We sell outdoor and safety gear, and fire brigades, rescue teams and site wardens keep asking us for a drone they can carry in a jacket pocket or a small kit bag. I'd like a folding camera quadcopter with an ordinary and a thermal camera side by side, plus a loudspeaker that goes on top so they can talk to people on the ground. Our contract manufacturer will build 50,000 a year. We repair by swapping modules, so nothing should need hand fitting.

Folded, with propellers and speaker off, it has to go into 230 x 110 x 95 mm. Ready to fly with the speaker on, it may weigh 1.1 kg at most. It should hover for 0.48 hours (29 minutes) without an accessory, carry 0.2 kg on its top port, and pull 8 N per rotor at full power. It flies outdoors in dry weather from -10 to 40 °C. The picture must stay level and steady with the aircraft leaning 30° any way. The camera should look 80° to either side, straight down, and 30° up. It also has to notice obstacles ahead, behind, to both sides, above and below.

People will use it in a hurry with cold hands. Arms, battery and propellers must work without tools, the arms must stay where they're put, and nobody should be able to fit a propeller on the wrong motor. Our accessories already exist: they have a micro-USB plug between two M3 screws 29 mm apart, and take 15.4 V at up to 1.7 A. We also need a USB-C socket and a microSD slot that can be reached without opening the body.

## Design

**What the brief fixes**

Full thrust is 4 x 8 = 32 N. With 0.2 kg on the port the aircraft weighs about 1.12 kg, or 11 N, so there is 2.9 times the lift it needs. The load cases are 8 N up at each rotor, the rotor's torque on its arm, a blade's pull at full speed, and folding by hand.

**Lift and energy**

1. *Propellers of 220 mm.* At 0.92 kg each rotor lifts 2.26 N. Through a 220 mm disc that takes 11.1 W of ideal power, 44 W for all four. At 40% overall efficiency this is 111 W, plus about 12 W for electronics: 123 W. Propellers of 180 mm would need 54 W ideal, some 148 W in all, and would hover only 0.43 h on the same pack.

2. *Four lithium polymer cells in series.* They give a nominal 15.4 V, which the accessories want, and 15.4 V x 4.09 Ah = 63 Wh. That is 0.51 h at 123 W. The cells are 8.6 mm thick, and the pack's lid stands about 2 mm over the tail for them: cells of 8.1 mm would leave less than a minute of flight after 0.48 h, and then the aircraft falls. The flight controller lands it by itself when 3.9 Wh are left. That is 114 s of hovering, and coming down from 120 m at 2 m/s takes 60 s. A 55 W film in the middle of the stack warms a cold pack: 0.26 kg of cells x 1,000 J/kg K x 20 K is 5.2 kJ, or 95 s.

3. *Direct-drive motors, 800 rpm per volt.* At 12 A they give 0.14 N m. Hover needs about 0.04 N m at 4,700 rpm, inside the lasting 0.07 N m. Each shaft runs in two 3 x 7 mm ball bearings.

**Getting a 354 mm diagonal into 110 mm**

4. *Arms fold on two levels.* Rotor axes on one side are 223 mm apart, so the discs miss by 3 mm in plan, and they also turn 35 mm apart in height. If the rear arms folded at the front arms' level, a 23.4 mm pod on each side of the 80 mm shoulders would make 127 mm. So the front arms swing back 112° about upright pins, to lie beside the battery. The rear arms go first.

5. *Rear arms roll over as they fold.* Swung flat, a rear propeller would reach 51 mm, with the shoulder's underside sloping from 48 to 53 mm over it: no working clearance. A level, slanted axis and a 180° turn put the motor upside down below the shoulder.

6. *Cam hinges, no latches.* A thumb latch on each arm holds well, but four must be remembered. Here an 88 N spring presses a cam cup on two lobes. The ramp rises 0.63 mm in 10°, so it holds an arm on its stop with 88 x 0.63 / 0.175 = 0.32 N m. The rotor's 0.14 N m cannot move a front arm. Cups, followers and pins are hardened 420 steel.

7. *Stops take the thrust.* At the rear, 8 N makes 0.80 N m about the fold axis. A lug on the arm bears on a rib of the pivot barrel with 150 to 160 N, so the spring does not carry flight loads. In front, 8 N x 114 mm over about 16.5 mm of pin height tips the pins together with 55 N, and an aluminium strut across their tops takes it.

8. *Arms are closed boxes.* Each arm and its cover are glued and screwed. Near the front root, 1.1 mm walls round a section about 8.5 x 19 mm are some 70 times stiffer in twist than the same walls open at the seam. PA6-GF30 suits the stiffness and the screws.

**Propellers that fit only their own motor**

9. A hub is pressed down, turned 60° and springs up into three notches. Hubs of one hand have lugs 3 mm wide reaching 5.3 mm; the other hand's are 2 mm wide and reach 6 mm. Neither enters the other's mount. The blades swing on posts, and at 9,000 rpm a pull of 3 g x 50 mm x (942 rad/s)², about 130 N, straightens them.

**A level picture**

10. *Pan, roll and tilt motors in series.* Levelling in software would keep only about 43% of a 4:3 picture at 30° of lean. The leads pass through 2.6 mm bores in the pan and roll motors and in the pin of the tilt axis's idler bearing. A 30 g head 3 mm off its axis asks 0.9 mN m; the tilt motor gives 5. The idler bearing has large clearance (MC5), 13 to 20 µm. Its inner ring is pressed on the pin, and its outer ring is glued into a sliding seat. With both pressed, at the tightest limits of seat and pin, 19 and 14 µm, some 70% of the squeeze, 23 µm, would come off that clearance, and it would bind. The pin alone takes 10 µm.

11. *Silicone dampers.* The gimbal's plate stands on four, and bounces at 34 to 36 Hz, under half the 79 Hz at which the rotors hover.

**Body, heat and sensing**

12. *One frame carries everything.* The middle frame, battery tray and tail cover are PBT-GF30; the top, nose, belly and hinge covers are PC-ABS. The pack slides down over two guide ribs before its contacts meet, and clicks under two finger latches. A strap is its second hold.

13. *Boards on a die-cast sink.* The main and power boards sandwich a finned aluminium plate. A fan in a closed duct draws air through a grille behind the gimbal and over the fins.

14. *Eight small cameras* look ahead, aft, down and to each side, and infrared rangers look up and down. The forward pair shares a metal bracket.

**Making 50,000 a year**

- Shells, arms, hubs and blades: injection moulded, about 1.1 to 1.5 mm in most walls, with draft. Edges where mould halves shut on each other lean 3°.
- Hinge pins, cups and followers: metal injection moulded and hardened; pin journals ground.
- Gimbal arms, camera housings, sink and bracket: die-cast A380, machined only at seats and holes.
- Plates, strut and heat spreaders: stamped.
- Port covers: moulded TPE. Dampers and power button: moulded silicone. Windows and lamp lenses: moulded PC.
- Springs: coiled. Tilt pin: turned. Boards: etched FR4.
- Bought: motors, cells, cameras, fan, speaker driver, bearings, screws.

**Leads through moving joints**

- Front leads have a loop in the hull; it can give an estimated 23 mm for the 14 mm that folding draws.
- Rear leads lie half a turn round the barrel's nose, so folding slackens them.
- All flex sockets of the main board face the belly.

**Order of assembly and service**

1. Build each arm with motor, propeller, lamp and leads; build the cam cartridges.
2. Fit the rear units in the frame, then the front arms, and push the front cartridges in from below.
3. Lower in the sink with both boards; solder the leads.
4. Fit duct, tray and gimbal, then the strut and top cover, hinge caps, nose and tail.
5. Plug in the flexes from below and close the belly with six screws.
6. Click in the pack, screw on the speaker by hand and close the strap.

With the belly, nose, hinge caps and top cover off, and its plugs and three screws undone, the gimbal comes out downward as a module. Changing an arm means soldering its leads.

**Check against the brief**

The changes named from here on are not in the model yet: it still has soldered arm leads, and the gimbal's present place and tilt.

- Volume, 50,000 a year: the processes suit it.
- Folded size: met, about 208 x 99 x 85 mm against 230 x 110 x 95, widest at the rear motor pods.
- Mass: met by estimate, 985 g with the speaker against 1,100.
- Hover: 0.51 h on paper against 0.48, and the last 114 s are kept for the landing. Beyond that there is no reserve, for worn cells or a cold pack either; to be tested. Warming the pack by 20 K takes 1.4 Wh of its own and leaves 0.47 h before the landing: missed in the cold. More capacity, or warming from an outside supply before take-off, has to be worked out.
- Payload 0.2 kg: met for lift; it sits far forward, and adds about 0.9 N to each front rotor and 0.1 N to each rear one.
- 8 N per rotor: to be tested. It needs 56% rotor efficiency at 0.14 N m and 9,000 rpm.
- Camera: ordinary and thermal sit side by side, 13.8 mm apart. The view is met with the aircraft level, at 100° to either side, 135° down and 45° up against 80°, 90° and 30°, though a front leg and propeller stand in the picture near 80°. Leaning 30°, the picture stays level, with room for 35° of roll at any pan, but toward the low side only 15° up is left, and the nose hides the upper half of that picture, to the side still more: missed there. 30° would take 60° of tilt and a gimbal further ahead, clear of the nose; whether the 22 mm left in the folded length are enough for that must still be checked. Question to the buyer, to be answered before release: is the present view enough? Steadiness: to be tested.
- Loudspeaker: a 10 W driver faces ahead above the nose, on a stand held by two thumbscrews; how far a voice carries is to be tested.
- Obstacles in all six directions: covered; detection to be tested.
- Accessory port: met for the micro-USB socket between two M3 inserts 29 mm apart, and for 1.7 A. It carries the pack's voltage, though, 17.6 V when full. Question to the buyer: do the accessories bear that? If not, the port needs a regulator.
- USB-C and microSD: the openings and their covers are there, but the sockets are not; they have to be placed on the main board and checked against them.
- No tools for arms, pack and propellers: met, by cam hinges, finger latches and twist-on hubs; handling in a hurry with cold hands is to be tested. Wrong propeller: refused.
- Arms stay put: 0.32 N m by calculation; feel and wear to be tested.
- -10 to 40 °C: hover time missed in the cold, as above; the rest to be tested. Dry weather only, since motors and air openings are unsealed.
- Module repair: met for gimbal, pack and propellers; missed for arms and the power board, which need a soldering iron. Before release the arms' leads must end in plugs at that board; 12 A contacts that pass the hinges, and room for them, have to be worked out.

**Weak spots still open**

- Thrust lifts the rear barrel's outer end. Two screws hold it in a hover; from about 3 N the arm's root also bears on the tail cover, with an estimated 18 N at full thrust. Whether screws and cover bear that lastingly, with creep and shaking, must be worked out before release.
- The leads' window weakens the front arm's root; load-test it.
- Blade tails are 0.83 mm thick so that they fill. That costs some efficiency; the thrust test must show how much.

design.py (build123d, millimetres) builds the pieces and their assembly, and ends with product, the parts list, where each made piece names the folder of its shop programs. Its other words: bodies: what moves as one, the first standing still; joins: how the copies of a body hold; joints: a tree, each at 0 in the pose drawn; stops: copies that meet at the end of a range; followers: pushed along until they touch; springs: their two ends; cables: drawn only; order: each copy with the way it comes from, and how far; show: about six seconds of the product at work; yearly: how many are made in a year; spec: the ratings, loads, sizes and flows of such a product; drives: what moves each axis; tools: tool points with their payload; balances: it walks, flies, swims or balances. Part 1 of 4:

FILE: design.py
"""Folding camera quadcopter with a dual camera on a three-axis gimbal and a loudspeaker on its top port.

The nose points to -y, the aircraft's left side to +x. Handed pieces are drawn for the left side.
Outlines are lists of corners with a radius for each; a half outline is mirrored about the centre line.
"""

import functools
import math

from build123d import *


WALL, FRAME_WALL = 1.2, 1.45  # moulded shells
SEAM = 0.15  # gap at a seam between covers
DRAFT, SHUT_LEAN = 1.0, 3  # an edge along which a mould's halves shut on each other leans more
CORNER = WALL / 2  # radius where a shell's walls meet inside
SCREW_D, PILOT_D, CLEAR_D, WELL_D, BOSS_D = 1.7, 1.35, 2.0, 3.7, 4.0  # tapping screws and their bosses

# Body levels
BELLY_Z, BELLY_SEAM_Z, DECK_Z, SHOULDER_Z = 8.8, 16, 35.5, 67
BEZEL_Y, BAY_FRONT_Y, BAY_REAR_Y = -113.6, -42.5, 40

# Lower hull: half plan at the belly seam, and how far the sides swell at each height
HULL_PLAN = [(24, -70), (27.2, -38), (27.2, 15), (25, 55), (17.5, 71.5)]
HULL_RADII = [2.2, 80, 120, 14, 6]
HULL_SWELL = [(16, 0), (26, 1.8), (36, 2.55), (46, 2.9), (56, 3.2)]
HULL_SHARE = [(0.45, -0.4), (1, 0), (1, 0), (1.15, 1), (1.5, 1.5)]  # each corner's share of the swell, in x and y
HULL_ROWS = [(z, [(x + a * swell, y + b * swell) for (x, y), (a, b) in zip(HULL_PLAN, HULL_SHARE)]) for z, swell in HULL_SWELL]
BELLY_PLANS = [(BELLY_Z, [(17.5, -49), (18, -38), (18, 15), (19.5, 54), (13.5, 66)]), (14, [(22.4, -68.3), (25.7, -38), (25.7, 15), (24, 54.7), (16.6, 70.3)]), (BELLY_SEAM_Z, HULL_PLAN)]

# Nose: half sections (x, z) from the underside round to the crown
NOSE_ROWS = [
    (-131, [(22, 58.3), (33.9, 61.6), (35.1, 67), (33.9, 73), (27.2, 73.9), (21.3, 77.6), (0, 78.3)]),
    (-108, [(23.5, 54.8), (35.5, 58.4), (36.8, 67), (35.2, 73.6), (27.6, 75.2), (21.2, 80.2), (0, 81.8)]),
    (-85, [(25.3, 50.8), (37.1, 54.8), (38.5, 67), (36.6, 74.1), (27.8, 76), (21, 81.9), (0, 84)]),
    (-62, [(27, 48.3), (38.4, 52.6), (39.8, 67), (37.8, 74.2), (27.8, 76.1), (20.5, 82.2), (0, 84.5)]),
    (-39, [(28, 47.6), (38.9, 52.2), (40.3, 67), (38.2, 73.8), (27.6, 75.6), (20, 81.3), (0, 83.7)]),
]
NOSE_RADII = [6, 2.6, 0, 3.2, 5, 3, 170]
NOSE_PLANS = [(44, [(21.5, -124), (26, -120.5), (48, -119), (48, -65), (24, -34)]), (SHOULDER_Z, [(21.5, -127.3), (26, -123.6), (48, -122), (48, -62.5), (25, -32.6)]), (90, [(21.5, -130.4), (26, -125.5), (48, -123), (48, -65), (24, -34)])]
EYE_X, EYE_Y, EYE_Z, EYE_POD_D, EYE_D = 28.6, -124.6, 67.2, 12.6, 8.4
RECESS_HALF, RECESS_FRONT_Y, RECESS_EDGE_Y, RECESS_REAR_Y, RECESS_Z = 20.8, -111.6, -70.25, -68, 63  # the gimbal's recess
YOKE_SWING = 31.8  # clears 35 degrees of roll at any pan

# Battery and tail: half sections (x, z)
BATTERY_SEAM_Z = 50
BATTERY_ROWS = [
    (-44, [(29.2, 33), (31.6, 50), (29.6, 71.5), (20, 81.4), (0, 83.7)]),
    (-22, [(29.4, 33), (33.6, 50), (30.8, 69), (19.5, 79.8), (0, 82.2)]),
    (0, [(29.4, 33), (33.2, 50), (30.2, 67.1), (18.6, 78.1), (0, 80.6)]),
    (22, [(28, 33), (31, 50), (28.8, 67), (18.8, 75.7), (0, 78.2)]),
    (44, [(25.6, 33), (27.6, 50), (26.4, 65.8), (19.2, 71.6), (0, 73.6)]),  # the shoulders leave the cells 3 mm to swell
]
BATTERY_RADII = [0, 0, 12, 7, 130]
TAIL_ROWS = [
    (38, [(27.8, 33), (27, 50), (26, 64), (19, 70.6), (0, 72.8)]),
    (56, [(23.4, 33), (22.2, 50), (21, 57), (14.6, 66), (0, 67.8)]),
    (74, [(18.6, 33), (17.4, 47), (16.2, 52), (12, 59), (0, 60.6)]),
]
TAIL_RADII = [0, 20, 10, 6, 110]
TAIL_FACE = [(71.5, 37), (57.5, 68)]  # the sloping rear face, (y, z)
WING_PLAN = [(32.5, 21), (36.8, 30), (38, 47), (37.2, 60.4), (23.4, 73), (18, 75.4)]
WING_Z = 39

# Arms. Along an arm: (place, half width, top or bottom)
FRONT_PIVOT, FRONT_SWEEP, FRONT_FOLD = (33, -58), 20.4, 112
FRONT_L, FRONT_OFFSET, FRONT_SEAT_Z, FRONT_SEAM_Z, FRONT_POD_Z = 124, -6.2, 60, 56.3, 51
REAR_PIVOT, REAR_SWEEP, REAR_AXIS, REAR_FOLD = (35, 51, 27.5), 34.2, -27.2, 180
REAR_L, REAR_SEAT_Z, REAR_POD_Z, REAR_DROOP = 113.7, 25, 15, 3.1
ARM_HALF, ARM_WALL, POD_D = 4.25, 1.1, 23.4
KNUCKLE_TOP_Z, FLOOR_Z = 70, 56
REAR_KNUCKLE_D, JOINT_FACE = 16, -3
FRONT_BEAM = [(11.5, 4.25, 69.8), (13, 4.25, 69.8), (20, 4.25, 72.6), (98, 4.25, 64.2), (106, 5.2, 63), (111.5, 7.4, 61.4), (117, 9, 59.9)]
FRONT_TROUGH = [(14.5, 4.25, 54.6), (22, 4.25, 53.2), (98, 4.25, 51.6), (106, 5.2, 51.3), (111.5, 7.4, 51.1), (117, 9, 51.1)]
REAR_BEAM = [(8, 4.25, 35.4), (11, 4.25, 35.4), (88, 4.25, 28.8), (96, 5.2, 27.8), (101.3, 7.4, 26.4), (106.7, 9, 24.9)]
REAR_TROUGH = [(10.7, 4.25, 19.5), (88, 4.25, 16), (96, 5.2, 15.5), (101.3, 7.4, 15.1), (106.7, 9, 15.1)]
LEG_TOP, LEG_FOOT, LEG_TURN, LEG_SECTION = (7, -3.1), (-0.9, -7.2), -20, (8, 13.2)  # from the motor's axis
STUB_AT, STUB_SIZE, STUB_Z = 3.6, (14.5, 8), 8

# Motors and propellers. The rotors stand upright
MOTOR_D, MOTOR_H, MOTOR_BASE_H, MOTOR_PCD = 22.8, 15.8, 3.2, 12
BLADE_PIN, BLADE_FOLD = 10, (-131.4, 127.6)
HUB_Z, HUB_T, BLADE_ROOT_T = 4.4, 1.2, 2.4
BLADE_EDGE = 0.83
# Along a blade: (radius, leading edge, trailing edge, thickness, pitch angle, rise)
BLADE_ROWS = [(15.6, 3.1, -3.1, 2.3, 0, 0), (21, 4.6, -6, 2.2, 16, -0.1), (29, 6.8, -13, 2, 23, -0.2), (38, 8, -17, 1.8, 23, 0), (52, 7.6, -14.4, 1.6, 18.5, 0.4), (68, 6.6, -11, 1.4, 14.3, 0.8), (84, 5.2, -8, 1.2, 11.7, 1.2), (98, 3.4, -6.2, 1.1, 10, 1.6), (105, 0.8, -5.8, 1, 9.4, 1.8), (109.8, -3, -5.8, 0.95, 9, 2)]
PROP_ANGLES = {"front left": -15, "front right": -68, "rear left": -77, "rear right": -75}

# Gimbal
PAN_Y, TILT_Y, GIMBAL_Z = -94, -104, 33
HEAD_SEAM_Y = -9
# Along the head: (y, half width, bottom, top, corner radius)
HEAD_FRONT = [(-15.4, 15.6, -7.2, 10.2, 8.3), (-12.2, 16.2, -9.8, 10.9, 7.6), (HEAD_SEAM_Y, 16.7, -12.6, 11.4, 6.6)]
HEAD_REAR = [(HEAD_SEAM_Y, 16.7, -12.6, 11.4, 6.6), (9.5, 16.3, -12.2, 11, 6.4), (13, 15.2, -11.2, 10, 6), (15, 12.8, -9, 8, 4.6)]
TILT_RING_D, TILT_BOSS_X, YOKE_X = 17.4, 18.3, (18.6, 25.2)
ROLL_FACE_Y, GIMBAL_MOTOR_D, GIMBAL_MOTOR_H, PAN_ARM_Z = -81.5, 19, 8, (57.5, 61)

# Loudspeaker
SPEAKER_Z, SPEAKER_FACE_Y, SPEAKER_SEAM_Y, KEEL_Z = 126, -125.5, -122, 98
DRIVER_RIM, RIM_T, BEAD_LAP = (53, 27), 1.2, 1
SPEAKER_ROWS = [(SPEAKER_SEAM_Y, 59.6, 33.4), (-94, 58.6, 32.4), (-85, 53, 28), (-80, 43, 21)]  # (y, width, height)
PORT_Y, PORT_Z, PORT_PITCH, PORT_OPENING = -87, 81.8, 29, (9.4, 4.5)

# Fittings of the body
BELLY_SCREWS = [(20, -56), (23, 16.5), (13.5, 68.3)]
TRAY_SCREWS, SINK_EAR_Z = [(22.8, -33), (22.8, 29)], 22.5
TAIL_SCREWS = [(22, 45), BELLY_SCREWS[2]]
NOSE_SCREW, NOSE_TONGUE_Z, CAP_SCREW = (28.6, -116.5), (60.4, 63.8), (32, -75.5)
CAP_PLAN = [(27, -79), (36, -79), (37.8, -55.5), (35.2, -49.3), (32.3, -45.6), (29.4, -45.6)]
FOOT_AT, FOOT_ROOT, FOOT_TIP = (17, 47.5), (7.2, 26), (3, 11)
DOWN_EYES, DOWN_EYE_Z, RANGER_Y, LANDING_Y, LANDING_X, WINDOW = (-37.5, 46), 9.2, -7.5, 19.5, 6, (21.6, 10)
WINDOW_RIM, LANDING_LAMP, LAMP_PAD = 1.1, (8, 3), (7, 7, 1.1)  # a soft pad leads each lamp's heat into the main board's ground copper
STATUS_LENS, GATE_PIP_Z = (0, 67.4, 19, 3.2), 14.4  # x, y, width, length
PORT_COVER_X, PORT_COVER_Y, PORT_NOTCH = 19.2, (-41, -10.4), (-23.6, 16.9)  # over the USB-C socket on the left and the card slot on the right
TETHER_AT, TETHER_D, TETHER_EYE_Z, NAIL_NOTCH = (21.2, -37.4), 1.4, (13.8, 15), (24.9, (-31, -25), 14.5)
SIDE_EYE, SIDE_EYE_FLOOR_X, LOW_REAR_EYE, HIGH_REAR_EYE = (25.6, -62.3, 32), 24.9, (75.4, 22.5), (63.8, 58)
UP_RANGER_Y, UP_WINDOW = 48, (19, 4.6)
LOUVRE_X, LOUVRE_Z = (13.8, 19.6), (22.6, 25.7, 28.8, 31.9)
BARREL_D, CAMERA_L, CAMERA_BODY = 6.5, 7, (6.4, 2.5)  # vision cameras
STRAP_Y, STRAP_T = (0, 12), 1.2
DAMPERS, PAN_PLATE_Z = (32, 25), 69

# Boards, sink and duct
BOARD_T, BOARD_HALF, BOARD_SCREWS = 1.0, 19.5, [(16.3, -28.5), (16.3, 35)]
MAIN_Y, MAIN_Z, POWER_Y, POWER_Z = (-32, 40), 15, (-42, 39), 24.5
SINK_Y, SINK_Z, FIN_PITCH, FIN_Z = (-42, 50.5), (18, 20.2), 4.2, 23.1
SATELLITE_Y, SATELLITE_Z, SATELLITE_SCREWS, PATCH_Y = (-101, -48), 73, [(16, -97), (16, -52)], -66
GIMBAL_BOARD, AMPLIFIER_BOARD, LAMP_BOARD, BATTERY_BOARD = (40, 17), (34, 24), (6, 13), (32, 50)
PHASE_X, PHASE_Y, LAMP_PADS, LINK_AT = 17.7, ((-19.3, -10.9, -2.5), (24.3, 15.9, 7.5)), (((14.6, -39.6), (16.8, -39.6)), ((8.4, 36.8), (10.6, 36.8))), (14.4, 2.5)
SOCKET_H, COAX_AT, CHIP_T, CAN, CAN_T, RELIEF_Y, LANE = 0.8, (11.2, -28.6), 1.3, 15.5, 0.2, (-35, 30.4), 1.3
# All sockets of the main board face the belly, which is closed last
MAIN_SOCKETS = {"down front": (0, -29.4), "front left": (5.6, -29.4), "front right": (-5.6, -29.4), "side left": (7.6, -24.2), "satellite": (2, -24.2), "side right": (-3.6, -24.2),
                "gimbal": (5.2, -19), "fan": (0.8, -19), "inertial": (-3.6, -19), "down ranger": (0, -13.8), "landing left": (6, 31), "landing right": (-6, 31),
                "down rear": (0, 37.4), "rear low": (5.6, 37.4), "rear high": (-5.6, 37.4), "top ranger": (-10.6, 37.4)}
SATELLITE_SOCKET, LAMP_LEADS = (7, -51), (1.1, 5.3)
GIMBAL_SOCKETS = {"main": (-14.6, -5.6), "pan": (-9.6, 6.6), "roll": (-4.8, 6.6), "tilt": (0, 6.6), "cameras": (4.6, 6.6)}
SLIM_SOCKET = 2  # its plug, 1.6 x 0.6 across, passes end-on through the gimbal's 2.6 bores
PACK_LEADS, CELL_TABS, PACK_PADS = (8.7, -22.8), (13.4, -22.8), [(1.5 * k, -23.4) for k in range(-4, 5)]
BALANCE_PADS, DATA_PADS, SENSOR_PADS, HEATER_PADS = PACK_PADS[:3], PACK_PADS[4:2:-1], PACK_PADS[5:7], PACK_PADS[:6:-1]
AMPLIFIER_SOCKET, DRIVER_LEADS = (0, 8.3), [(8.4, 7.8), (8.4, 5.2)]
DUCT_Y, DUCT_Z, DUCT_EAR_Z, DUCT_STEP = (-65.3, SINK_Y[0] - 0.6), (17.4, 45), 26, 1.6
FAN_SIZE, FAN_T, FAN_Y, FAN_SHOULDER, INERTIAL_Y = 25, 6, -52.4, 0.5, -55.4

# Battery
TRAY_Z, TRAY_HALF, PACK_Z, PACK_HALF, PLUG_Y = 29, 24.8, 30.2, 24.6, -37.8
PACK_SOCKET, GUIDE_X, GUIDE, GUIDE_Z = (24, 5, 9), 19.5, (2.4, 2.2), 46  # the guide ribs enter the pack 9 mm before the blades do
PRELOAD_PAD, PRELOAD_Y, PRELOAD_SQUEEZE = (16, 10, 2), 12, 0.6  # its 8 N keep the pack against its hooks and its front edge
CELL, CELL_Y, FILM_T, SPREADER = (44, 70, 8.6), 1, 0.3, (43, 69, 0.5)
HEATER_T = FILM_T + 2 * SPREADER[2]
LATCH_Y, LATCH_Z, LATCH_BUTTON, LATCH_TRAVEL, HOOK_PLAY = -20, 54.55, (22, 9), 1.5, 0.15
LATCH_STEM_X, LATCH_FACE_X, LATCH_STOP_X, CATCH_Z = (25.2, 26.5), 33.15, 30.4, 33.4
BUTTON_Y, BUTTON_D, PACK_BOARD_Y, PACK_FOAM, BOARD_POSTS = -26, 9, -12, (28, 40, 5), [(14.6, -22.5), (14.6, 11.5)]
PACK_BOARD_Z = PACK_Z + WALL + 4 * CELL[2] + HEATER_T + PACK_FOAM[2]
CASE_PINS = [(26.4, -35.2), (26, 13)]

# Greased cam cartridges of the folding hinges; heights from the pin's shoulder
# The spring's 88 N on the steep ramp press an arm on its stop with 0.3 N m, and about 0.5 N m lift it off; the gentle ramp draws it home from 22 degrees.
CUP_D, FRONT_CUP_D, CUP_H, CUP_BORE, CUP_FLOOR, KEY_PLAY, SEAT_DEPTH = 8.6, 8.45, 3.8, 6.3, 0.8, 0.06, 7.3
PIN_D, PIN_FLATS, FOLLOWER_T, CLIP_Z = 3, (-1.85, 1.6), 1.2, 11.6  # unequal flats take the follower one way round only
CAM_TRACKS = {0: (3.4, 4.2), 180: (2.45, 3.15)}  # each of the two lobes has a track of its own, between these radii
CAM_LOBE = [(5, 1.1), (9, 0.85), (16, 0)]  # (degrees from its middle, height)
CAM_RAMP = [(-6, 0), (4, 0.63), (22, 1.02)]  # (degrees short of a stop, height); it runs on past the stop by more than all the play
CAM_LIFT = -CAM_RAMP[0][0] * CAM_RAMP[1][1] / (CAM_RAMP[1][0] - CAM_RAMP[0][0])
CUP_Z = FOLLOWER_T + CAM_LOBE[0][1] + CAM_LIFT
CUP_NOTCHES, NOTCH_WIDTH, CUP_EARS, EAR_R = (0, 130, 230), 2.6, {0: 2.6, 180: 1.8}, 5.1  # the cups are keyed at their rims
GATE_FLAT = 0.2  # on the rims of cups and followers; it keeps the gate's scar off the bore that they run in
HINGE_SPRING = dict(wire=1.2, outer=6, active_coils=3, free_length=9.5, fitted_length=round(CLIP_Z - CUP_Z - CUP_FLOOR, 2))
LATCH_SPRING = dict(wire=0.5, outer=5.2, active_coils=6, free_length=13, fitted_length=8.4)
PROP_SPRING = dict(wire=0.55, outer=5.7, active_coils=3, free_length=7.3, fitted_length=4.5)
FLANGE_SCREWS, FLANGE_T = [(-1.4, -9.8), (-1.4, 9.8)], 1.1
STRUT, STRUT_Z = (2 * FRONT_PIVOT[0] + 6.4, 6.4, 1.5), KNUCKLE_TOP_Z + 0.15
PIVOT_CUP, PIVOT_END, PIVOT_D, PIVOT_NOSE_D, JOURNAL_D = -8.5, -21.3, 12.4, 7.4, 4.5  # along the rear pivot
PIVOT_LUG, LUG_T, END_SCREW_Z, CROSS_SCREW, SOCKET_FLATS = (8.4, -17), 3, 6.8, 0.2, 3
REAR_STOP_R, REAR_STOP_DEPTH, LEAD_SLOT, LEAD_SLOT_AT = 7, 2.9, (3.2, 6.4), (5.6, -0.7)
POD_SCREWS, ROOT_SCREW_X, TAB_X = [(-4.3, 6.6), (-4.3, -6.6)], 27, 64

SIDES = (1, -1)
ABOVE, BELOW, AHEAD, ASTERN = [0, 0, 1], [0, 0, -1], (0, -1, 0), (0, 1, 0)
UP = (Align.CENTER, Align.CENTER, Align.MIN)
DOWN = (Align.CENTER, Align.CENTER, Align.MAX)
ACROSS_Y = Plane((0, 0, 0), (1, 0, 0), (0, -1, 0))  # sketch (x, z), built toward the nose
ACROSS_X = Plane.YZ  # sketch (y, z), built toward +x


# ---------------------------------------------------------------- outlines and lofts

def tan(degrees):
    return math.tan(math.radians(degrees))


def polar(radius, degrees):
    return radius * math.cos(math.radians(degrees)), radius * math.sin(math.radians(degrees))


def outline(corners, radii):
    """A closed flat wire through the corners, each rounded by its radius."""
    points = [Vector(*c) for c in corners]
    radii = radii if isinstance(radii, list) else [radii] * len(points)
    ways = [((a - p), (b - p)) for a, p, b in zip(points[-1:] + points, points, points[1:] + points[:1])]
    halves = [math.radians(a.get_angle(b)) / 2 for a, b in ways]
    wanted = [r / math.tan(h) for r, h in zip(radii, halves)]
    room = [min(1, 0.98 * b.length / max(t + u, 1e-9)) for (a, b), t, u in zip(ways, wanted, wanted[1:] + wanted[:1])]
    arcs = []
    for k, (p, (a, b), h) in enumerate(zip(points, ways, halves)):
        t, a, b = wanted[k] * min(room[k - 1], room[k]), a.normalized(), b.normalized()
        arcs.append((p + a * t, p + (a + b).normalized() * (t * (1 - math.sin(h)) / math.cos(h)) if t else None, p + b * t))
    edges = []
    for (start, middle, end), following in zip(arcs, arcs[1:] + arcs[:1]):
        if middle is not None:
            edges.append(Edge.make_three_point_arc(start, middle, end))
        edges.append(Edge.make_line(end, following[0]))
    return Wire(edges)


def whole(half):
    """A half outline and its mirror image."""
    return list(half) + [(-x, y) for x, y in half[::-1] if x]


def both(radii, half):
    return list(radii) + [r for r, (x, _) in zip(radii[::-1], half[::-1]) if x]


def oblong(width, length, x=0, y=0):
    return [(x + width / 2, y - length / 2), (x + width / 2, y + length / 2), (x - width / 2, y + length / 2), (x - width / 2, y - length / 2)]


def inset(corners, by):
    """The outline with each side moved inward, all by one distance or each by its own."""
    points = [Vector(*c) for c in corners]
    sides = [(b - a).normalized() for a, b in zip(points, points[1:] + points[:1])]
    turn = math.copysign(1, sum(a.cross(b).Z for a, b in zip(points, points[1:] + points[:1])))
    by = by if isinstance(by, list) else [by] * len(points)
    moved = []
    for k, p in enumerate(points):
        a, b = sides[k - 1], sides[k]
        q = p + (b * by[k - 1] - a * by[k]) * (turn / a.cross(b).Z)
        moved.append((q.X, q.Y))
    return moved


def hull(rows, radii, wall=0.0, ruled=False, at=Plane.XY):
    """A solid through rows (height, corners); with a wall, the room inside it, open at both ends."""
    wires = []
    for k, (height, corners) in enumerate(rows):
        own = radii[k] if isinstance(radii, tuple) else radii
        own = own if isinstance(own, list) else [own] * len(corners)
        if wall:
            (h0, before), (h1, after) = rows[max(k - 1, 0)], rows[min(k + 1, len(rows) - 1)]
            steps = []
            for i, corner in enumerate(corners):
                j = (i + 1) % len(corners)
                side = (Vector(*corners[j]) - Vector(*corner)).normalized()
                drift = (Vector(*after[i]) + Vector(*after[j]) - Vector(*before[i]) - Vector(*before[j])) / 2
                steps.append(wall * math.hypot(1, side.cross(drift).Z / (h1 - h0)))
            corners, own = inset(corners, steps), [r and max(r - wall, 0.3) for r in own]
        wires.append(outline([at.from_local_coords((x, y, height)) for x, y in corners], own))
    return Solid.make_loft(wires, ruled)


def prism(corners, radius, start, end, draft=DRAFT, at=Plane.XY):
    """An outline as drawn at start, run to end; a positive draft narrows it on the way."""
    step = abs(end - start) * tan(draft)
    radii = radius if isinstance(radius, list) else [radius] * len(corners)
    return hull([(start, corners), (end, inset(corners, step))], (radii, [r and max(r - step, 0.15) for r in radii]), ruled=True, at=at)


def post(x, y, d, start, end, draft=DRAFT, at=Plane.XY):
    """A round post or hole of diameter d at start, run to end; a positive draft narrows it on the way."""
    place = Plane(at.from_local_coords((x, y, start)), at.x_dir, at.z_dir * math.copysign(1, end - start))
    height = abs(end - start)
    return Solid.make_cone(d / 2, d / 2 - height * tan(draft), height, place) if draft else Solid.make_cylinder(d / 2, height, place)


def pilot(x, y, start, end):
    """A deep cored hole for a tapping screw."""
    return post(x, y, PILOT_D + 0.05, start, end, 0.55)


def slot(width, length, start, end, x=0, y=0, draft=DRAFT, at=Plane.XY):
    """A prism with two round ends."""
    return prism(oblong(width, length, x, y), 0.48 * min(width, length), start, end, draft, at)


def block(x, y, z):
    return Solid.make_box(abs(x[1] - x[0]), abs(y[1] - y[0]), abs(z[1] - z[0]), Plane((min(x), min(y), min(z))))


def layer(low, high):
    return block((-300, 300), (-300, 300), (low, high))


def side_view(corners, half=300):
    """A profile (y, z) run right across."""
    return prism(corners, 0, -half, half, 0, ACROSS_X)


def mirrored(*solids):
    """The solids and their mirror images on the right side."""
    return [*solids, *(s.mirror(Plane.YZ) for s in solids)]


def cut(solids):
    add(solids, mode=Mode.SUBTRACT)


def keep(solid):
    add(solid, mode=Mode.INTERSECT)


def common(a, b):
    return Compound(list((a & b).solids()))


def eased(shape, radius, *ways, open_to=None):
    """The solid with the edges of the faces that look those ways rounded, but for those of its open face."""
    solid = shape.solid()
    def rims(*ways):
        return solid.faces().filter_by(lambda face: any(face.normal_at().get_angle(Vector(way)) < 15 for way in ways)).edges()
    sharp = rims(open_to) if open_to else []
    return solid.fillet(radius, [edge for edge in rims(*ways) if edge not in sharp])


def other_side(place):
    """The place on the right side that answers to one on the left."""
    plane, flip = Plane(place), lambda v: Vector(-v.X, v.Y, v.Z)
    return Plane(flip(plane.origin), flip(plane.x_dir), flip(plane.z_dir)).location


def pair(place):
    return [place, other_side(place)]


def facing(origin, direction, x_dir=(1, 0, 0)):
    return Plane(origin, x_dir, direction).location


def right_hand(left):
    with BuildPart() as piece:
        add(left)
        mirror(about=Plane.XZ, mode=Mode.REPLACE)
    return piece.part


# ---------------------------------------------------------------- the skin

FRONT_ARM = Location((*FRONT_PIVOT, 0), (0, 0, -FRONT_SWEEP))
REAR_ARM = Location((*REAR_PIVOT[:2], 0), (0, 0, REAR_SWEEP))
PIVOT = Plane(REAR_PIVOT, (*polar(1, REAR_AXIS + 90), 0), (*polar(1, REAR_AXIS), 0))  # sketch (aft, up), built outward
PIVOT_IN_ARM = Plane(REAR_ARM.inverse() * PIVOT.location)
REAR_SEAM = Plane((0, 0, REAR_PIVOT[2]), (1, 0, -tan(REAR_DROOP)), (tan(REAR_DROOP), 0, 1))
FRONT_MOTOR = FRONT_ARM * Pos(FRONT_L, FRONT_OFFSET, FRONT_SEAT_Z)
REAR_MOTOR = REAR_ARM * Pos(REAR_L, 0, REAR_SEAT_Z)
LEG_AXIS = Vector(LEG_TOP[0] - LEG_FOOT[0], LEG_TOP[1] - LEG_FOOT[1], FRONT_POD_Z).normalized()
LEG_H = FRONT_SEAM_Z / LEG_AXIS.Z
LEG_OUT = Vector(*polar(1, LEG_TURN), 0)
LEG = Plane((FRONT_L + LEG_FOOT[0], FRONT_OFFSET + LEG_FOOT[1], 0), LEG_OUT - LEG_AXIS * LEG_OUT.dot(LEG_AXIS), LEG_AXIS)  # in the arm


def along_y(rows, radii, wall=0.0):
    return hull([(-y, whole(half)) for y, half in rows], both(radii, rows[0][1]), wall, at=ACROSS_Y)


def along_z(rows, radii, wall=0.0, ruled=False):
    return hull([(z, whole(half)) for z, half in rows], both(radii, rows[0][1]), wall, ruled)


@functools.cache
def lower_hull(wall=0.0):
    return along_z(HULL_ROWS, HULL_RADII, wall)


@functools.cache
def belly(wall=0.0):
    return common(along_z(BELLY_PLANS, HULL_RADII, wall, True), layer(BELLY_Z + wall, 30)) if wall else along_z(BELLY_PLANS, HULL_RADII, 0, True)


@functools.cache
def nose(wall=0.0):
    return common(along_y(NOSE_ROWS, NOSE_RADII, wall), along_z(NOSE_PLANS, [2, 2, 0, 0, 0], wall, True))


@functools.cache
def rear_shoulder(wall=0.0):
    """The fairing behind a rear arm's joint face; it is open there and on top."""
    rows = [(JOINT_FACE + 0.5, [(8.7, -8.7), (9, 12), (-9, 12), (-8.7, -8.7)]), (-20, [(12.6, -10.2), (13.6, 12), (-10.3, 12), (-9.8, -10.2)]), (-29, [(7, -10.2), (8, 12), (-10.5, 12), (-10, -10.2)])]
    low, high = (JOINT_FACE - 0.1 + (up + REAR_PIVOT[2] - DECK_Z) * tan(SHUT_LEAN) for up in (-14, 14))
    face = prism([(low, -14), (high, 14), (-40, 14), (-40, -14)], 0, -30, 30, 0, Plane(PIVOT.origin, PIVOT.z_dir, -PIVOT.x_dir))
    return common(hull(rows, [8.3, 0, 0, 8.3], wall, True, PIVOT), face)


@functools.cache
def battery_hull(wall=0.0):
    lean = tan(DRAFT)
    ends = [(BAY_FRONT_Y + 0.4 + wall + lean * abs(z - BATTERY_SEAM_Z), z) for z in (90, BATTERY_SEAM_Z, 20)] + [(BAY_REAR_Y - 0.3 - wall - lean * abs(z - BATTERY_SEAM_Z), z) for z in (20, BATTERY_SEAM_Z, 90)]
    return common(along_y(BATTERY_ROWS, BATTERY_RADII, wall), side_view(ends))


@functools.cache
def tail_hump(wall=0.0):
    (y0, z0), (y1, z1) = TAIL_FACE
    run = (y1 - y0) / (z1 - z0)
    back = wall * math.hypot(1, run)
    ends = [(BAY_REAR_Y + wall, 30), (y0 + run * (30 - z0) - back, 30), (y0 + run * (80 - z0) - back, 80), (BAY_REAR_Y + wall + 0.6, 80)]
    return common(along_y(TAIL_ROWS, TAIL_RADII, wall), side_view(ends))


def beam(rows, seam, centre, lean, radius, wall=0.0):
    """Half an arm, from its seam (a height for each place) up or down to the rows' heights, with sides that lean in."""
    sections = []
    for x, half, z in rows:
        way = math.copysign(1, z - seam(x))
        start, wide, narrow = seam(x) - 4 * way, half + 4 * tan(lean), half - abs(z - seam(x)) * tan(lean)
        sections.append((x, [(centre - wide, start), (centre + wide, start), (centre + narrow, z), (centre - narrow, z)]))
    return hull(sections, [0, 0, radius, radius], wall, True, ACROSS_X)


def rear_seam_z(x):
    return REAR_PIVOT[2] - x * tan(REAR_DROOP)


def rounded_rows(rows, wall=0.0):
    return hull([(-y, oblong(2 * half, top - low, 0, (top + low) / 2)) for y, half, low, top, _ in rows], tuple(r[4] for r in rows), wall, True, ACROSS_Y)


@functools.cache
def speaker_barrel(wall=0.0):
    rows = [(y, w / 2, SPEAKER_Z - h / 2, SPEAKER_Z + h / 2, 0.48 * h) for y, w, h in SPEAKER_ROWS]
    return common(rounded_rows(rows, wall), block((-50, 50), (-150, rows[-1][0] - wall), (0, 200)))


KEEL = whole([(17, KEEL_Z), (21.4, 113)])


@functools.cache
def speaker_keel(wall=0.0):
    return prism(inset(KEEL, wall), max(2 - wall, 1), -SPEAKER_SEAM_Y, 96 + wall, 0.7, ACROSS_Y)


def blade_sections():
    """Cambered aerofoils with a round nose, toward +y, and a land at the tail."""
    wires = []
    for radius, lead, trail, t, pitch, rise in BLADE_ROWS:
        land = min(t - 0.05, BLADE_EDGE / math.cos(math.radians(pitch + 7))) if pitch else t - 0.4
        front = lead - land / 2
        def spot(share, side):
            y = front + (trail - front) * share
            full = land + (t - land) * math.sin(math.pi * share ** 0.6)
            camber = (0.035 * (lead - trail) if pitch else 0) * math.sin(math.pi * share)
            return Vector(radius - BLADE_PIN, y, rise + y * tan(pitch) + camber + side * full / 2)
        upper, lower = ([spot(k / 6, side) for k in range(7)] for side in SIDES)
        nose = [spot(0, 0) + Vector(0, *polar(land / 2, max(pitch - 6, 0) + a)) for a in (-80, 0, 80)]
        lower[0], upper[0] = nose[0], nose[2]
        wires.append(Wire([Edge.make_spline(upper, parameters=list(range(7))), Edge.make_line(upper[-1], lower[-1]), Edge.make_spline(lower[::-1], parameters=list(range(7))), Edge.make_three_point_arc(*nose)]))
    return wires


# ---------------------------------------------------------------- body

def in_arm(x, y, fold=0):
    """Where a point of the left front arm lies in plan, at that angle of its fold."""
    spot = (FRONT_ARM * Rot(0, 0, fold) * Pos(x, y)).position
    return spot.X, spot.Y


def on_pivot(aft, along):
    spot = PIVOT.from_local_coords((aft, 0, along))
    return spot.X, spot.Y


ROOT_FRONT, ROOT_REAR = FRONT_OFFSET - ARM_HALF - 0.1, FRONT_OFFSET + ARM_HALF + 0.1
ROOT_PLAN = [(-6.3, -4.35), (10, ROOT_FRONT), (14.3, ROOT_FRONT), (14.3, ROOT_REAR), (9, ROOT_REAR), (3.3, 6.3), (-6.3, 6.3)]
# The pocket's two ends are the arm's stops
POCKET_PLAN = [in_arm(20, ROOT_FRONT - 0.02), in_arm(ROOT_PLAN[1][0], ROOT_FRONT - 0.02), in_arm(-8, -4.1), in_arm(2.32, 7.75, FRONT_FOLD), in_arm(9, ROOT_REAR + 0.04, FRONT_FOLD), in_arm(20, ROOT_REAR + 0.04, FRONT_FOLD), (52, -38)]
POCKET_RADII = [0, 0, 2, 2, 0, 0, 0]
FLANGE_HOLES = [(FRONT_PIVOT[0] + x, FRONT_PIVOT[1] + y) for x, y in FLANGE_SCREWS]
LUG_HOLES = [on_pivot(s * PIVOT_LUG[0], PIVOT_LUG[1]) for s in SIDES]
WING_SCREW = on_pivot(PIVOT_LUG[0], PIVOT_LUG[1] + 4.6)
FRAME_STEP_Y = BAY_FRONT_Y + 0.4
FRAME_PROFILE = [(BEZEL_Y + SHOULDER_Z * tan(SHUT_LEAN), 0), (90, 0), (90, DECK_Z), (FRAME_STEP_Y, DECK_Z), (FRAME_STEP_Y - (SHOULDER_Z - DECK_Z) * tan(SHUT_LEAN), SHOULDER_Z), (BEZEL_Y, SHOULDER_Z)]
LOOK_AFT = Plane((0, 0, 0), (-1, 0, 0), (0, 1, 0))  # sketch (-x, z), built toward the tail


def gimbal_recess(grown=0.0, front=RECESS_FRONT_Y, low=10):
    recess = prism(whole([(RECESS_HALF + grown, front - grown), (RECESS_HALF + grown, RECESS_REAR_Y)]), [3 + grown, 0, 0, 3 + grown], RECESS_Z + grown, low, -DRAFT)
    return eased(recess, CORNER + grown, ABOVE, open_to=ASTERN)


def recess_edge_y(z):
    """The recess's walls and roof end in a leaning plane, ahead of the air duct"""
    return RECESS_EDGE_Y + (RECESS_Z - z) * tan(SHUT_LEAN)


def ahead_of_duct():
    return side_view([(-140, 0), (recess_edge_y(0), 0), (recess_edge_y(70), 70), (-140, 70)])


def hinge_pocket(top=80):
    """Its corner is tighter than the others, to clear the arm's root on the shim."""
    return eased(prism(POCKET_PLAN, POCKET_RADII, FLOOR_Z, top, -0.6), WALL / 3, BELOW)


def cap_recess(grown=0.0):
    return prism(inset(CAP_PLAN, -grown), 1.5 + grown, FLOOR_Z - WALL + grown, 46, -0.6)


def frame_rooms(wall):
    """The hull's front wall is thicker below, so that its inner face lies in the plane of the recess's edge."""
    front = FRAME_WALL / math.cos(math.radians(SHUT_LEAN))
    rows = [(z, [(corner[0], recess_edge_y(z) - front), *others]) for z, (corner, *others) in HULL_ROWS]
    return [along_z(rows, HULL_RADII, wall), nose(wall), *mirrored(rear_shoulder(wall))]


def wall_boss(x, y, top, reach=9):
    """A boss that stands on the belly seam and is joined to the side wall."""
    return prism(oblong(BOSS_D + reach, BOSS_D, x + reach / 2, y), 1.9, top, BELLY_SEAM_Z, -0.7)


def barrel_saddle():
    """Bears the rear pivot's outer end when the arm is pushed down"""
    plan = [on_pivot(aft, PIVOT_CUP + along) for aft, along in oblong(18, 1.6)]
    return prism(plan, 0, REAR_PIVOT[2] - 2.5, BELLY_SEAM_Z, -0.6) - PIVOT.location * barrel_drum()


def stop_lug_room():
    """The rear arm's lug swings here, behind the joint face."""
    half = REAR_STOP_R + 0.3
    return prism([(half, -half), (half + 0.25, 14), (-half - 0.25, 14), (-half, -half)], [half - 0.1, 0, 0, half - 0.1], JOINT_FACE + 1, JOINT_FACE - REAR_STOP_DEPTH - 0.5, 0, PIVOT)


def yoke_room(grown=0.0):
    """Dishes the recess's edge where the yoke swings by, panned and rolled at once."""
    return common(Pos(0, PAN_Y, GIMBAL_Z) * Solid.make_sphere(YOKE_SWING + grown).rotate(Axis.Z, 180), block((RECESS_HALF - 1, 40), (-130, -60), (45, 70)))


def plug_notch(play=0.0):
    """Room over the belly seam for the body of a USB-C plug, 12.35 x 6.5."""
    return block((20, 30), (PORT_NOTCH[0] + play, PORT_COVER_Y[1] - play), (BELLY_SEAM_Z - 0.5, PORT_NOTCH[1] - play))


# The middles of the frame's creases that are rounded: the foot of the recess's wall and its dish, the hinge seat's uprights, the shoulder's root, the camera's pad and the barrel's saddle
FRAME_CREASES = [(22, -74, 51), (22, -107, 56), (26, -93, 54), (37, -72, 62), (33, -48, 64), (27, -58, 48), (26, -57, 34), (29, 60, 21), (31, 59, 21)]


def make_middle_frame():
    with BuildPart() as frame:
        add([lower_hull(), nose(), *mirrored(rear_shoulder())])
        cut(frame_rooms(FRAME_WALL))
        # hinge seats in the shoulders, and the walls and roof of the gimbal's recess
        outboard = prism([(24.2, -72), (29.2, -38), (60, -38), (60, -85), (24.2, -85)], 0, 46, 70, 0.6)
        seat = prism(inset(POCKET_PLAN, -WALL), [r and r + WALL for r in POCKET_RADII], SHOULDER_Z + 1, 46, -0.6).fuse(cap_recess(WALL), *(post(x, y, BOSS_D, FLOOR_Z + 4.6, 50, -DRAFT) for x, y in FLANGE_HOLES))
        add(mirrored(common(common(seat, outboard), nose(0.5))))
        walls = common(gimbal_recess(WALL, RECESS_FRONT_Y - 1, 46), ahead_of_duct())
        add([common(walls, nose(0.5)), *mirrored(common(yoke_room(FRAME_WALL), nose(0.5)))])
        # bosses, side camera pads and the shelves under the rear pivots
        (duct_x, duct_y), waist, (tail_x, tail_y) = BELLY_SCREWS
        fittings = [wall_boss(duct_x, duct_y, DUCT_EAR_Z), wall_boss(*waist, 21.6), wall_boss(*TAIL_SCREWS[0], DECK_Z), *(wall_boss(x, y, SINK_EAR_Z) for x, y in TRAY_SCREWS)]
        fittings += [prism([(10, 48), (32, 43), (32, 78), (10, 78)], 1, BELLY_SEAM_Z, BELLY_SEAM_Z + 1.4), post(tail_x, tail_y, BOSS_D, DECK_Z, BELLY_SEAM_Z + 1, -0.6)]
        fittings += [post(x, y, BOSS_D, PIVOT.origin.Z - 1, BELLY_SEAM_Z + 1, -0.6) for x, y in LUG_HOLES] + [post(*WING_SCREW, BOSS_D - 0.4, DECK_Z, BELLY_SEAM_Z + 1, -0.55)]
        fittings += [prism(oblong(6, 9.6, 26.6, SIDE_EYE[1]), 0.5, 42.5, BELLY_SEAM_Z, -0.6), barrel_saddle()]
        add(mirrored(common(fittings[0].fuse(*fittings[1:]), lower_hull(0.5).fuse(rear_shoulder(0.5)))))
        add(post(0, LOW_REAR_EYE[1], 11.4, LOW_REAR_EYE[0] + 0.6, LOW_REAR_EYE[0] - 4.4, -4, LOOK_AFT) - lower_hull(0.5))
        add(mirrored(common(prism(oblong(BOSS_D + 0.6, 6, NOSE_SCREW[0], BEZEL_Y), 0.5, NOSE_TONGUE_Z[1] - 0.3, 54, -DRAFT), nose(0.5))))
        keep(side_view(FRAME_PROFILE))
        add(mirrored(prism(oblong(BOSS_D + 0.4, 7.4, NOSE_SCREW[0], NOSE_SCREW[1] + 1.5), 2, NOSE_TONGUE_Z[1], NOSE_TONGUE_Z[0], -DRAFT)))
        cut([gimbal_recess(), *mirrored(hinge_pocket(), cap_recess(), yoke_room(), plug_notch(), stop_lug_room())])
        holes = [pilot(x, y, BELLY_SEAM_Z, BELLY_SEAM_Z + 4.5) for x, y in BELLY_SCREWS] + [pilot(x, y, SINK_EAR_Z, BELLY_SEAM_Z) for x, y in TRAY_SCREWS] + [pilot(duct_x, duct_y, DUCT_EAR_Z, DUCT_EAR_Z - 4.5)]
        holes += [pilot(x, y, DECK_Z, DECK_Z - 5.5) for x, y in [*TAIL_SCREWS, WING_SCREW]] + [pilot(x, y, PIVOT.origin.Z, PIVOT.origin.Z - 7.7) for x, y in LUG_HOLES]
        holes += [post(x, y, PILOT_D, 54, FLOOR_Z + 4.7, 0) for x, y in FLANGE_HOLES] + [post(*NOSE_SCREW, PILOT_D, 60, 65, 0), post(*CAP_SCREW, CLEAR_D, 54, 57, 0), post(*FRONT_PIVOT, CUP_D + 0.15, 54, 57, 0)]
        holes += [post(DAMPERS[0] / 2, PAN_Y + s * DAMPERS[1] / 2, 3, 62, 66, 0) for s in SIDES]
        holes += [prism([in_arm(5, -7), in_arm(-1.5, -4.5), in_arm(-6, -10), in_arm(1.5, -13)], 0.5, FLOOR_Z + 5, 70, -3)]  # way for the arm's leads
        holes += [slot(6.8, 17, SIDE_EYE_FLOOR_X, 30, SIDE_EYE[1], SIDE_EYE[2] + 0.5, -8, ACROSS_X), post(*SIDE_EYE[1:], BARREL_D + 0.1, 22, 26, 0, ACROSS_X)]
        holes += [prism(oblong(LOUVRE_X[1] - LOUVRE_X[0] + (z - LOUVRE_Z[-1]) * 0.15, 2, -sum(LOUVRE_X) / 2, z), 0.4, 70.8, 78, -DRAFT, LOOK_AFT) for z in LOUVRE_Z]
        cut([*mirrored(*holes), post(0, PAN_Y, GIMBAL_MOTOR_D + 6, 62, 66, 0), post(0, LOW_REAR_EYE[1], BARREL_D + 0.1, 70, 78, 0, LOOK_AFT)])
        edges = frame.edges()
        fillet([min(edges, key=lambda edge: (edge.center() - (side * x, y, z)).length) for x, y, z in FRAME_CREASES for side in SIDES], CORNER)
    return frame.part


def port_seat(grown=0.0):
    return eased(prism(oblong(42.4 + 2 * grown, 27 + 2 * grown, 0, PORT_Y), 5 + grown, PORT_Z - grown, 90, -3), CORNER + grown, BELOW)


def cover_room(wall):
    return common(nose(wall), side_view([(-130, 60), (BAY_FRONT_Y - 0.45 - wall, 60), (BAY_FRONT_Y - 0.95 - wall, 90), (-130, 90)]))


COVER_FRONT = [(BEZEL_Y + (z - SHOULDER_Z) * tan(SHUT_LEAN), z) for z in (100, SHOULDER_Z)]


def make_top_cover():
    with BuildPart() as cover:
        add(nose())
        keep(side_view([*COVER_FRONT, (BAY_FRONT_Y - 0.55, SHOULDER_Z), (BAY_FRONT_Y - 0.95, 90)]))
        cut([eased(cover_room(WALL), CORNER, ASTERN, open_to=BELOW) - port_seat(WALL), port_seat(), *mirrored(prism(POCKET_PLAN, POCKET_RADII, KNUCKLE_TOP_Z + 0.4, 60, -SHUT_LEAN))])
        # posts for the two screws, the hinge pins, the satellite board and the accessory's inserts
        posts = [post(*CAP_SCREW, BOSS_D - 0.2, FLOOR_Z, 78, -0.6), post(*FRONT_PIVOT, 5.6, STRUT_Z + STRUT[2], 78, -DRAFT), *(post(x, y, BOSS_D, SATELLITE_Z + BOARD_T, 84, -DRAFT) for x, y in SATELLITE_SCREWS)]
        add(mirrored(*(common(p, nose(0.5)) for p in posts), post(PORT_PITCH / 2, PORT_Y, 7, PORT_Z - 5.4, PORT_Z - 0.5, -DRAFT)))
        add(mirrored(prism([(-BEZEL_Y + 2, 77.2), (-BEZEL_Y + 2, 78.5), (-BEZEL_Y - 0.7, 79), (-BEZEL_Y - 0.8, 80), (-BEZEL_Y - 4, 80.2), (-BEZEL_Y - 3.5, 77.6)], 0, -14, -7, 0, Plane((0, 0, 0), (0, -1, 0), (-1, 0, 0)))))  # tabs under the bezel
        holes = [pilot(*CAP_SCREW, FLOOR_Z, FLOOR_Z + 7), post(*FRONT_PIVOT, PIN_D + 0.1, 70, 73.2, 0), post(PORT_PITCH / 2, PORT_Y, 4, PORT_Z, 76, 0.55)]
        holes += [post(x, y, PILOT_D, SATELLITE_Z, SATELLITE_Z + 5.8, 0) for x, y in SATELLITE_SCREWS]
        cut([*mirrored(*holes), prism(oblong(*PORT_OPENING, 0, PORT_Y), 1.2, 79, 83, 0)])
    return cover.part

BRACKET_Y, BRACKET_SCREW_X = EYE_Y + 1.4 + CAMERA_L, 15


def behind_bezel():
    """The seam follows the leaning fronts of the top cover and the frame."""
    seam = [(y - SEAM, z) for y, z in (*COVER_FRONT, FRAME_PROFILE[0])]
    return side_view([*seam, (0, 0), (0, COVER_FRONT[0][1])])


def make_nose_bezel():
    with BuildPart() as bezel:
        add([nose(), *mirrored(post(EYE_X, EYE_Z, EYE_POD_D - 0.6, -EYE_Y, -EYE_Y - 3, -6, ACROSS_Y))])
        cut([behind_bezel(), nose(WALL)])
        inside = [post(EYE_X, EYE_Z, 9, -EYE_Y - 4.6, -EYE_Y - 0.5, -DRAFT, ACROSS_Y), post(BRACKET_SCREW_X, EYE_Z, BOSS_D, -BRACKET_Y, 130, -0.7, ACROSS_Y)]
        inside += [prism(oblong(5.8, 6, NOSE_SCREW[0], NOSE_TONGUE_Z[0] - 3.1), 0.5, -BEZEL_Y + SEAM, 125, -0.6, ACROSS_Y)]
        add(mirrored(*(common(p, nose(0.5)) for p in inside)))
        holes = [post(EYE_X, EYE_Z, BARREL_D + 0.1, 118, 126, 0, ACROSS_Y), post(EYE_X, EYE_Z, EYE_D, -EYE_Y, -EYE_Y - 1.4, 34, ACROSS_Y), post(BRACKET_SCREW_X, EYE_Z, PILOT_D, -BRACKET_Y, -BRACKET_Y + 6, 0, ACROSS_Y)]
        holes += [post(*NOSE_SCREW, WELL_D - 0.2, NOSE_TONGUE_Z[0] - 1.1, 55, -DRAFT), post(*NOSE_SCREW, CLEAR_D, 58, 61, 0), prism(oblong(5, 1.8, 11.5, -121.6), 0.5, 55, 59.5, 0)]  # and the slots for the travel cover's hooks
        cut(mirrored(*holes))
    return bezel.part


def vision_bracket_body():
    with BuildPart() as bracket:
        add(prism(oblong(2 * EYE_X + 6.4, 6.2), 1.5, 0, 1.4, 3))
        add(prism(oblong(2 * BRACKET_SCREW_X - 6, 1.8), 0.8, 1.4, 3.4, 5))
    return bracket.part


def make_vision_bracket():
    with BuildPart() as bracket:
        add(vision_bracket_body())
        with GridLocations(2 * BRACKET_SCREW_X, 0, 2, 1):
            Hole(CLEAR_D / 2)
    return bracket.part


def deck_room(wall):
    room = prism(inset(whole([(27.6, BAY_REAR_Y), (28, 47), (33, 61), (22.6, 72.4), (17.6, 74.8)]), wall), 1.5, DECK_Z - 1, WING_Z - wall, 8)
    return eased(room, CORNER, ABOVE)


UP_WINDOW_AT = Location((0, UP_RANGER_Y, 67.3), (-15.5, 0, 0))  # the window's underside


def wing_relief(grown=0.0):
    """The open rear arm stays clear of the wing."""
    return PIVOT.location * block((-3 - grown, 20), (0, REAR_KNUCKLE_D / 2 + 0.3), (JOINT_FACE - 0.1 - grown, 14))


def make_tail_cover():
    with BuildPart() as cover:
        add([tail_hump(), prism(whole(WING_PLAN), 2, DECK_Z, WING_Z, 25)])
        keep(layer(DECK_Z, 90))
        fillet(cover.faces().filter_by(Plane.XY).sort_by(Axis.Z)[-1].inner_wires()[0].edges(), CORNER)
        add(post(0, HIGH_REAR_EYE[1], 11.4, HIGH_REAR_EYE[0] + 0.6, HIGH_REAR_EYE[0] - 6, -3, LOOK_AFT))
        hump_room = eased(tail_hump(WALL), CORNER, AHEAD, (0, 1, 0.45), open_to=BELOW)
        cut([hump_room, deck_room(WALL), prism(whole([(29.7, 19), (27.2, BAY_REAR_Y + 0.05)]), 0, DECK_Z - 1, WING_Z + 1, -DRAFT) - tail_hump()])
        (x0, y0), (x1, y1) = TAIL_SCREWS
        inside = tail_hump(0.4).fuse(block((-30, 30), (BAY_REAR_Y + 1, 73), (DECK_Z - 1, WING_Z - 0.6)))
        add(mirrored(*(common(boss, inside) for boss in (prism(oblong(8, 8, x0 + 1.2, y0 - 1.2), 2.8, DECK_Z, 72, -0.6), post(x1, y1, WELL_D + 2, DECK_Z, 72, -0.6)))))
        add(mirrored(post(*WING_SCREW, WELL_D + 1.4, DECK_Z, WING_Z - 1, -0.6)))
        cut(mirrored(prism([(BAY_REAR_Y + 2.5, DECK_Z), (18, DECK_Z + 1.45), (18, 30), (BAY_REAR_Y + 2.5, 30)], 0, 25.6, 45, 0, ACROSS_X)))  # the folded arms lie here
        cut(mirrored(wing_relief()))
        for x, y in [*TAIL_SCREWS, WING_SCREW]:
            cut(mirrored(post(x, y, WELL_D - 0.2, DECK_Z + WALL, 72, -0.6), post(x, y, CLEAR_D, DECK_Z - 1, DECK_Z + 2, 0)))
        cut([post(0, HIGH_REAR_EYE[1], BARREL_D + 0.1, 57.6, 66, 0, LOOK_AFT), slot(*UP_WINDOW, 64, 74, 0, UP_RANGER_Y, 0)])
    return cover.part


def inlay(skin, opening):
    """A flush piece that fills an opening in a cover."""
    with BuildPart() as piece:
        add(opening)
        keep(skin())
        cut(skin(WALL))
    return piece.part


def make_top_window():
    with BuildPart() as window:
        add(slot(UP_WINDOW[0] - 0.1, UP_WINDOW[1] - 0.1, 64, 74, 0, UP_RANGER_Y, 0))
        keep(tail_hump())
        keep(UP_WINDOW_AT * layer(0, 10))
    return window.part


def belly_opening(x, y, width, length, play=0.0):
    return prism(oblong(width - play, length - play, x, y), 1.5 - play / 2, 5, 15.8, 0)


def make_status_lens():
    with BuildPart() as lens:
        add(inlay(belly, belly_opening(*STATUS_LENS, 0.1)))
        add(post(*STATUS_LENS[:2], 2, 11.5, GATE_PIP_Z, 3))  # a pip inside takes the gate, clear of the opening's edge
    return lens.part


def port_opening(play=0.0):
    front, rear = PORT_COVER_Y
    return prism(inset([(PORT_COVER_X, front), (34, front), (34, rear), (PORT_COVER_X, rear)], play), 1.5 - play, 5, BELLY_SEAM_Z + 1, 0)


def port_tabs():
    """A barb at each end keeps the cover shut"""
    front, rear = PORT_COVER_Y
    return [block((21, 24), y, (5, BELLY_SEAM_Z)) for y in ((front - 0.7, front + 1.4), (rear - 1.4, rear + 0.7))]


def tether():
    """Its head is pulled through an eye in the belly; the open cover hangs 5 mm out on it, and turns aside"""
    radius, neck = TETHER_D / 2, TETHER_EYE_Z[1] + 5
    return Pos(*TETHER_AT) * turned([(0, 11.8), (radius + 0.1, 11.8), (radius, neck), (radius + 0.6, neck + 0.2), (radius + 0.6, neck + 0.6), (0.5, neck + 2), (0, neck + 2)])


def tether_eye():
    (x, y), (low, high) = TETHER_AT, TETHER_EYE_Z
    eye = prism(oblong(5.2, 3.8, x - 0.7, y), [1.8, 1.8, 0.3, 0.3], high, BELLY_Z + WALL - 0.2, -DRAFT)
    return eye - [common(port_opening(), layer(0, low)), post(x, y, TETHER_D + 0.3, low, high, 0)]


def nail_notch(grown=0.0):
    x, (front, rear), z = NAIL_NOTCH
    return block((x - grown, 30), (front - grown, rear + grown), (z - grown, BELLY_SEAM_Z))


def make_port_cover_left():
    side, stem = HULL_PLAN[1][0], tether()
    with BuildPart() as cover:
        add(inlay(belly, port_opening(0.05)))
        add([common(tab, belly(WALL)) - belly(WALL + 0.8) for tab in port_tabs()])
        add([common(plug_notch(0.05), block((side - WALL, side), (-50, 0), (BELLY_SEAM_Z, 20))), stem, common(nail_notch(1), belly(0.3))])
        cut(nail_notch())
    return cover.part


def make_port_cover_right():
    return right_hand(make_port_cover_left())


def foot():
    rows = [(0, FOOT_TIP), (BELLY_Z + 2, FOOT_ROOT), (BELLY_SEAM_Z - 0.5, [side + 0.2 for side in FOOT_ROOT])]
    return hull([(z, oblong(*size, *FOOT_AT)) for z, size in rows], (1.3, 3, 3.1), 0, True)


def foot_room():
    x, y = FOOT_AT
    return hull([(2.5, oblong(1.6, 11, x, y)), (BELLY_Z + WALL + 1, oblong(4.4, 18, x - 0.6, y - 1))], (0.7, 2), 0, True)


def recess_corner():
    """Rounds a lower corner of the gimbal's recess."""
    radius, side, front = 4, RECESS_HALF + 0.65, HULL_PLAN[0][1] + 0.1
    corner = prism(oblong(radius, 1.3, side - radius / 2, front + 0.65), 0, BELLY_SEAM_Z, BELLY_SEAM_Z + radius - 1, 0.6)
    return corner - post(side - radius - 0.8, BELLY_SEAM_Z + radius, 2 * radius, -front + 1, -front - 3, 0, ACROSS_Y)


def chin_seam():
    crease = BELLY_PLANS[0][1][0]
    line = whole([(30, crease[1] + 6), (crease[0], crease[1] + 0.6)])
    return prism(line + [(x, y + 0.5) for x, y in line[::-1]], 0, 5, BELLY_SEAM_Z - 0.8, 0) - belly(0.25)


def make_belly_cover():
    with BuildPart() as cover:
        add([belly(), *mirrored(foot()), post(0, DOWN_EYES[1], 15, BELLY_Z + 0.3, BELLY_Z - 0.9, 35), post(0, DOWN_EYES[0], 12, BELLY_Z + 0.3, BELLY_Z - 0.4, 50)])
        add([slot(WINDOW[0] + 5, WINDOW[1] + 5, BELLY_Z + 0.3, BELLY_Z - 0.6, 0, y, 50) for y in (RANGER_Y, LANDING_Y)])
        cut([belly(WALL), *mirrored(foot_room())])
        add(mirrored(*(common(post(x, y, WELL_D + 2, BELLY_SEAM_Z, 8, -DRAFT), belly(0.4)) for x, y in BELLY_SCREWS)))
        cut(mirrored(*(post(x, y, WELL_D - 0.2, BELLY_SEAM_Z - WALL, 6, -DRAFT) for x, y in BELLY_SCREWS), *(post(x, y, CLEAR_D, 14, 17, 0) for x, y in BELLY_SCREWS), port_opening()))
        cut([belly_opening(*STATUS_LENS), *(slot(*WINDOW, 7, 11, 0, y, 0) for y in (RANGER_Y, LANDING_Y)), *(post(0, y, 7.2, BELLY_Z + WALL + 0.1, 7, -20) for y in DOWN_EYES)])
        add(mirrored(tether_eye(), recess_corner()))
        cut(chin_seam())
    return cover.part


def make_belly_window():
    with BuildPart() as window:
        add(slot(WINDOW[0] - 0.2, WINDOW[1] - 0.2, 0, -1.6, draft=2))
        add(slot(WINDOW[0] + 2, WINDOW[1] + 2, 0, WINDOW_RIM, draft=2))
    return window.part


def make_hinge_cap_left():
    with BuildPart() as cap:
        add(prism(inset(CAP_PLAN, 0.08), 1.4, FLOOR_Z - WALL, 46, 0.6))
        keep(nose())
        cut(common(nose(1), block((0, 50), (CAP_SCREW[1] + 3, 0), (0, 90))))
        cut([post(*CAP_SCREW, WELL_D - 0.2, FLOOR_Z - WALL - 1, 46, -DRAFT), post(*CAP_SCREW, CLEAR_D, 50, 56, 0)])
    return cap.part


def make_hinge_cap_right():
    return right_hand(make_hinge_cap_left())


def tray_well(grown=0.0, top=45):
    well = prism(whole([(TRAY_HALF + grown, BAY_FRONT_Y + 0.2 - grown), (TRAY_HALF + grown, BAY_REAR_Y - 1.3 + grown)]), 2 + grown, PACK_Z - grown, top, -0.6)
    return eased(well, CORNER + grown, BELOW)


def pack_guide(grown=0.0):
    """A rib on the bay's front wall, with a pointed top; grown, its groove in the pack."""
    width, depth = GUIDE
    rows = [(PACK_Z - 0.5, width + 0.3, depth + 0.15), (GUIDE_Z - 2, width, depth), (GUIDE_Z + grown, width - 1.2, depth - 0.8)]
    return hull([(z, oblong(w + 2 * grown, d + grown + 0.6, GUIDE_X, BAY_FRONT_Y + (d + grown - 0.6) / 2)) for z, w, d in rows], 0.3, ruled=True)


def preload_dish(grown=0.0):
    width, length, thickness = PRELOAD_PAD
    dish = prism(oblong(width + 2 * (CORNER + grown) + 0.2, length + 2 * (CORNER + grown) + 0.2, 0, PRELOAD_Y), 0.8 + grown, PACK_Z + PRELOAD_SQUEEZE - thickness - grown, PACK_Z - grown / 4, -3)
    return eased(dish, CORNER + grown, BELOW)


def catch_way(grown=0.0):
    """A latch's barb goes down here and catches under the bar."""
    return prism(oblong(4.6 + 2 * grown, 11.3 + 2 * grown, LATCH_STEM_X[1] - 1.95, LATCH_Y), 0.6, DECK_Z, TRAY_Z - 1, SHUT_LEAN)
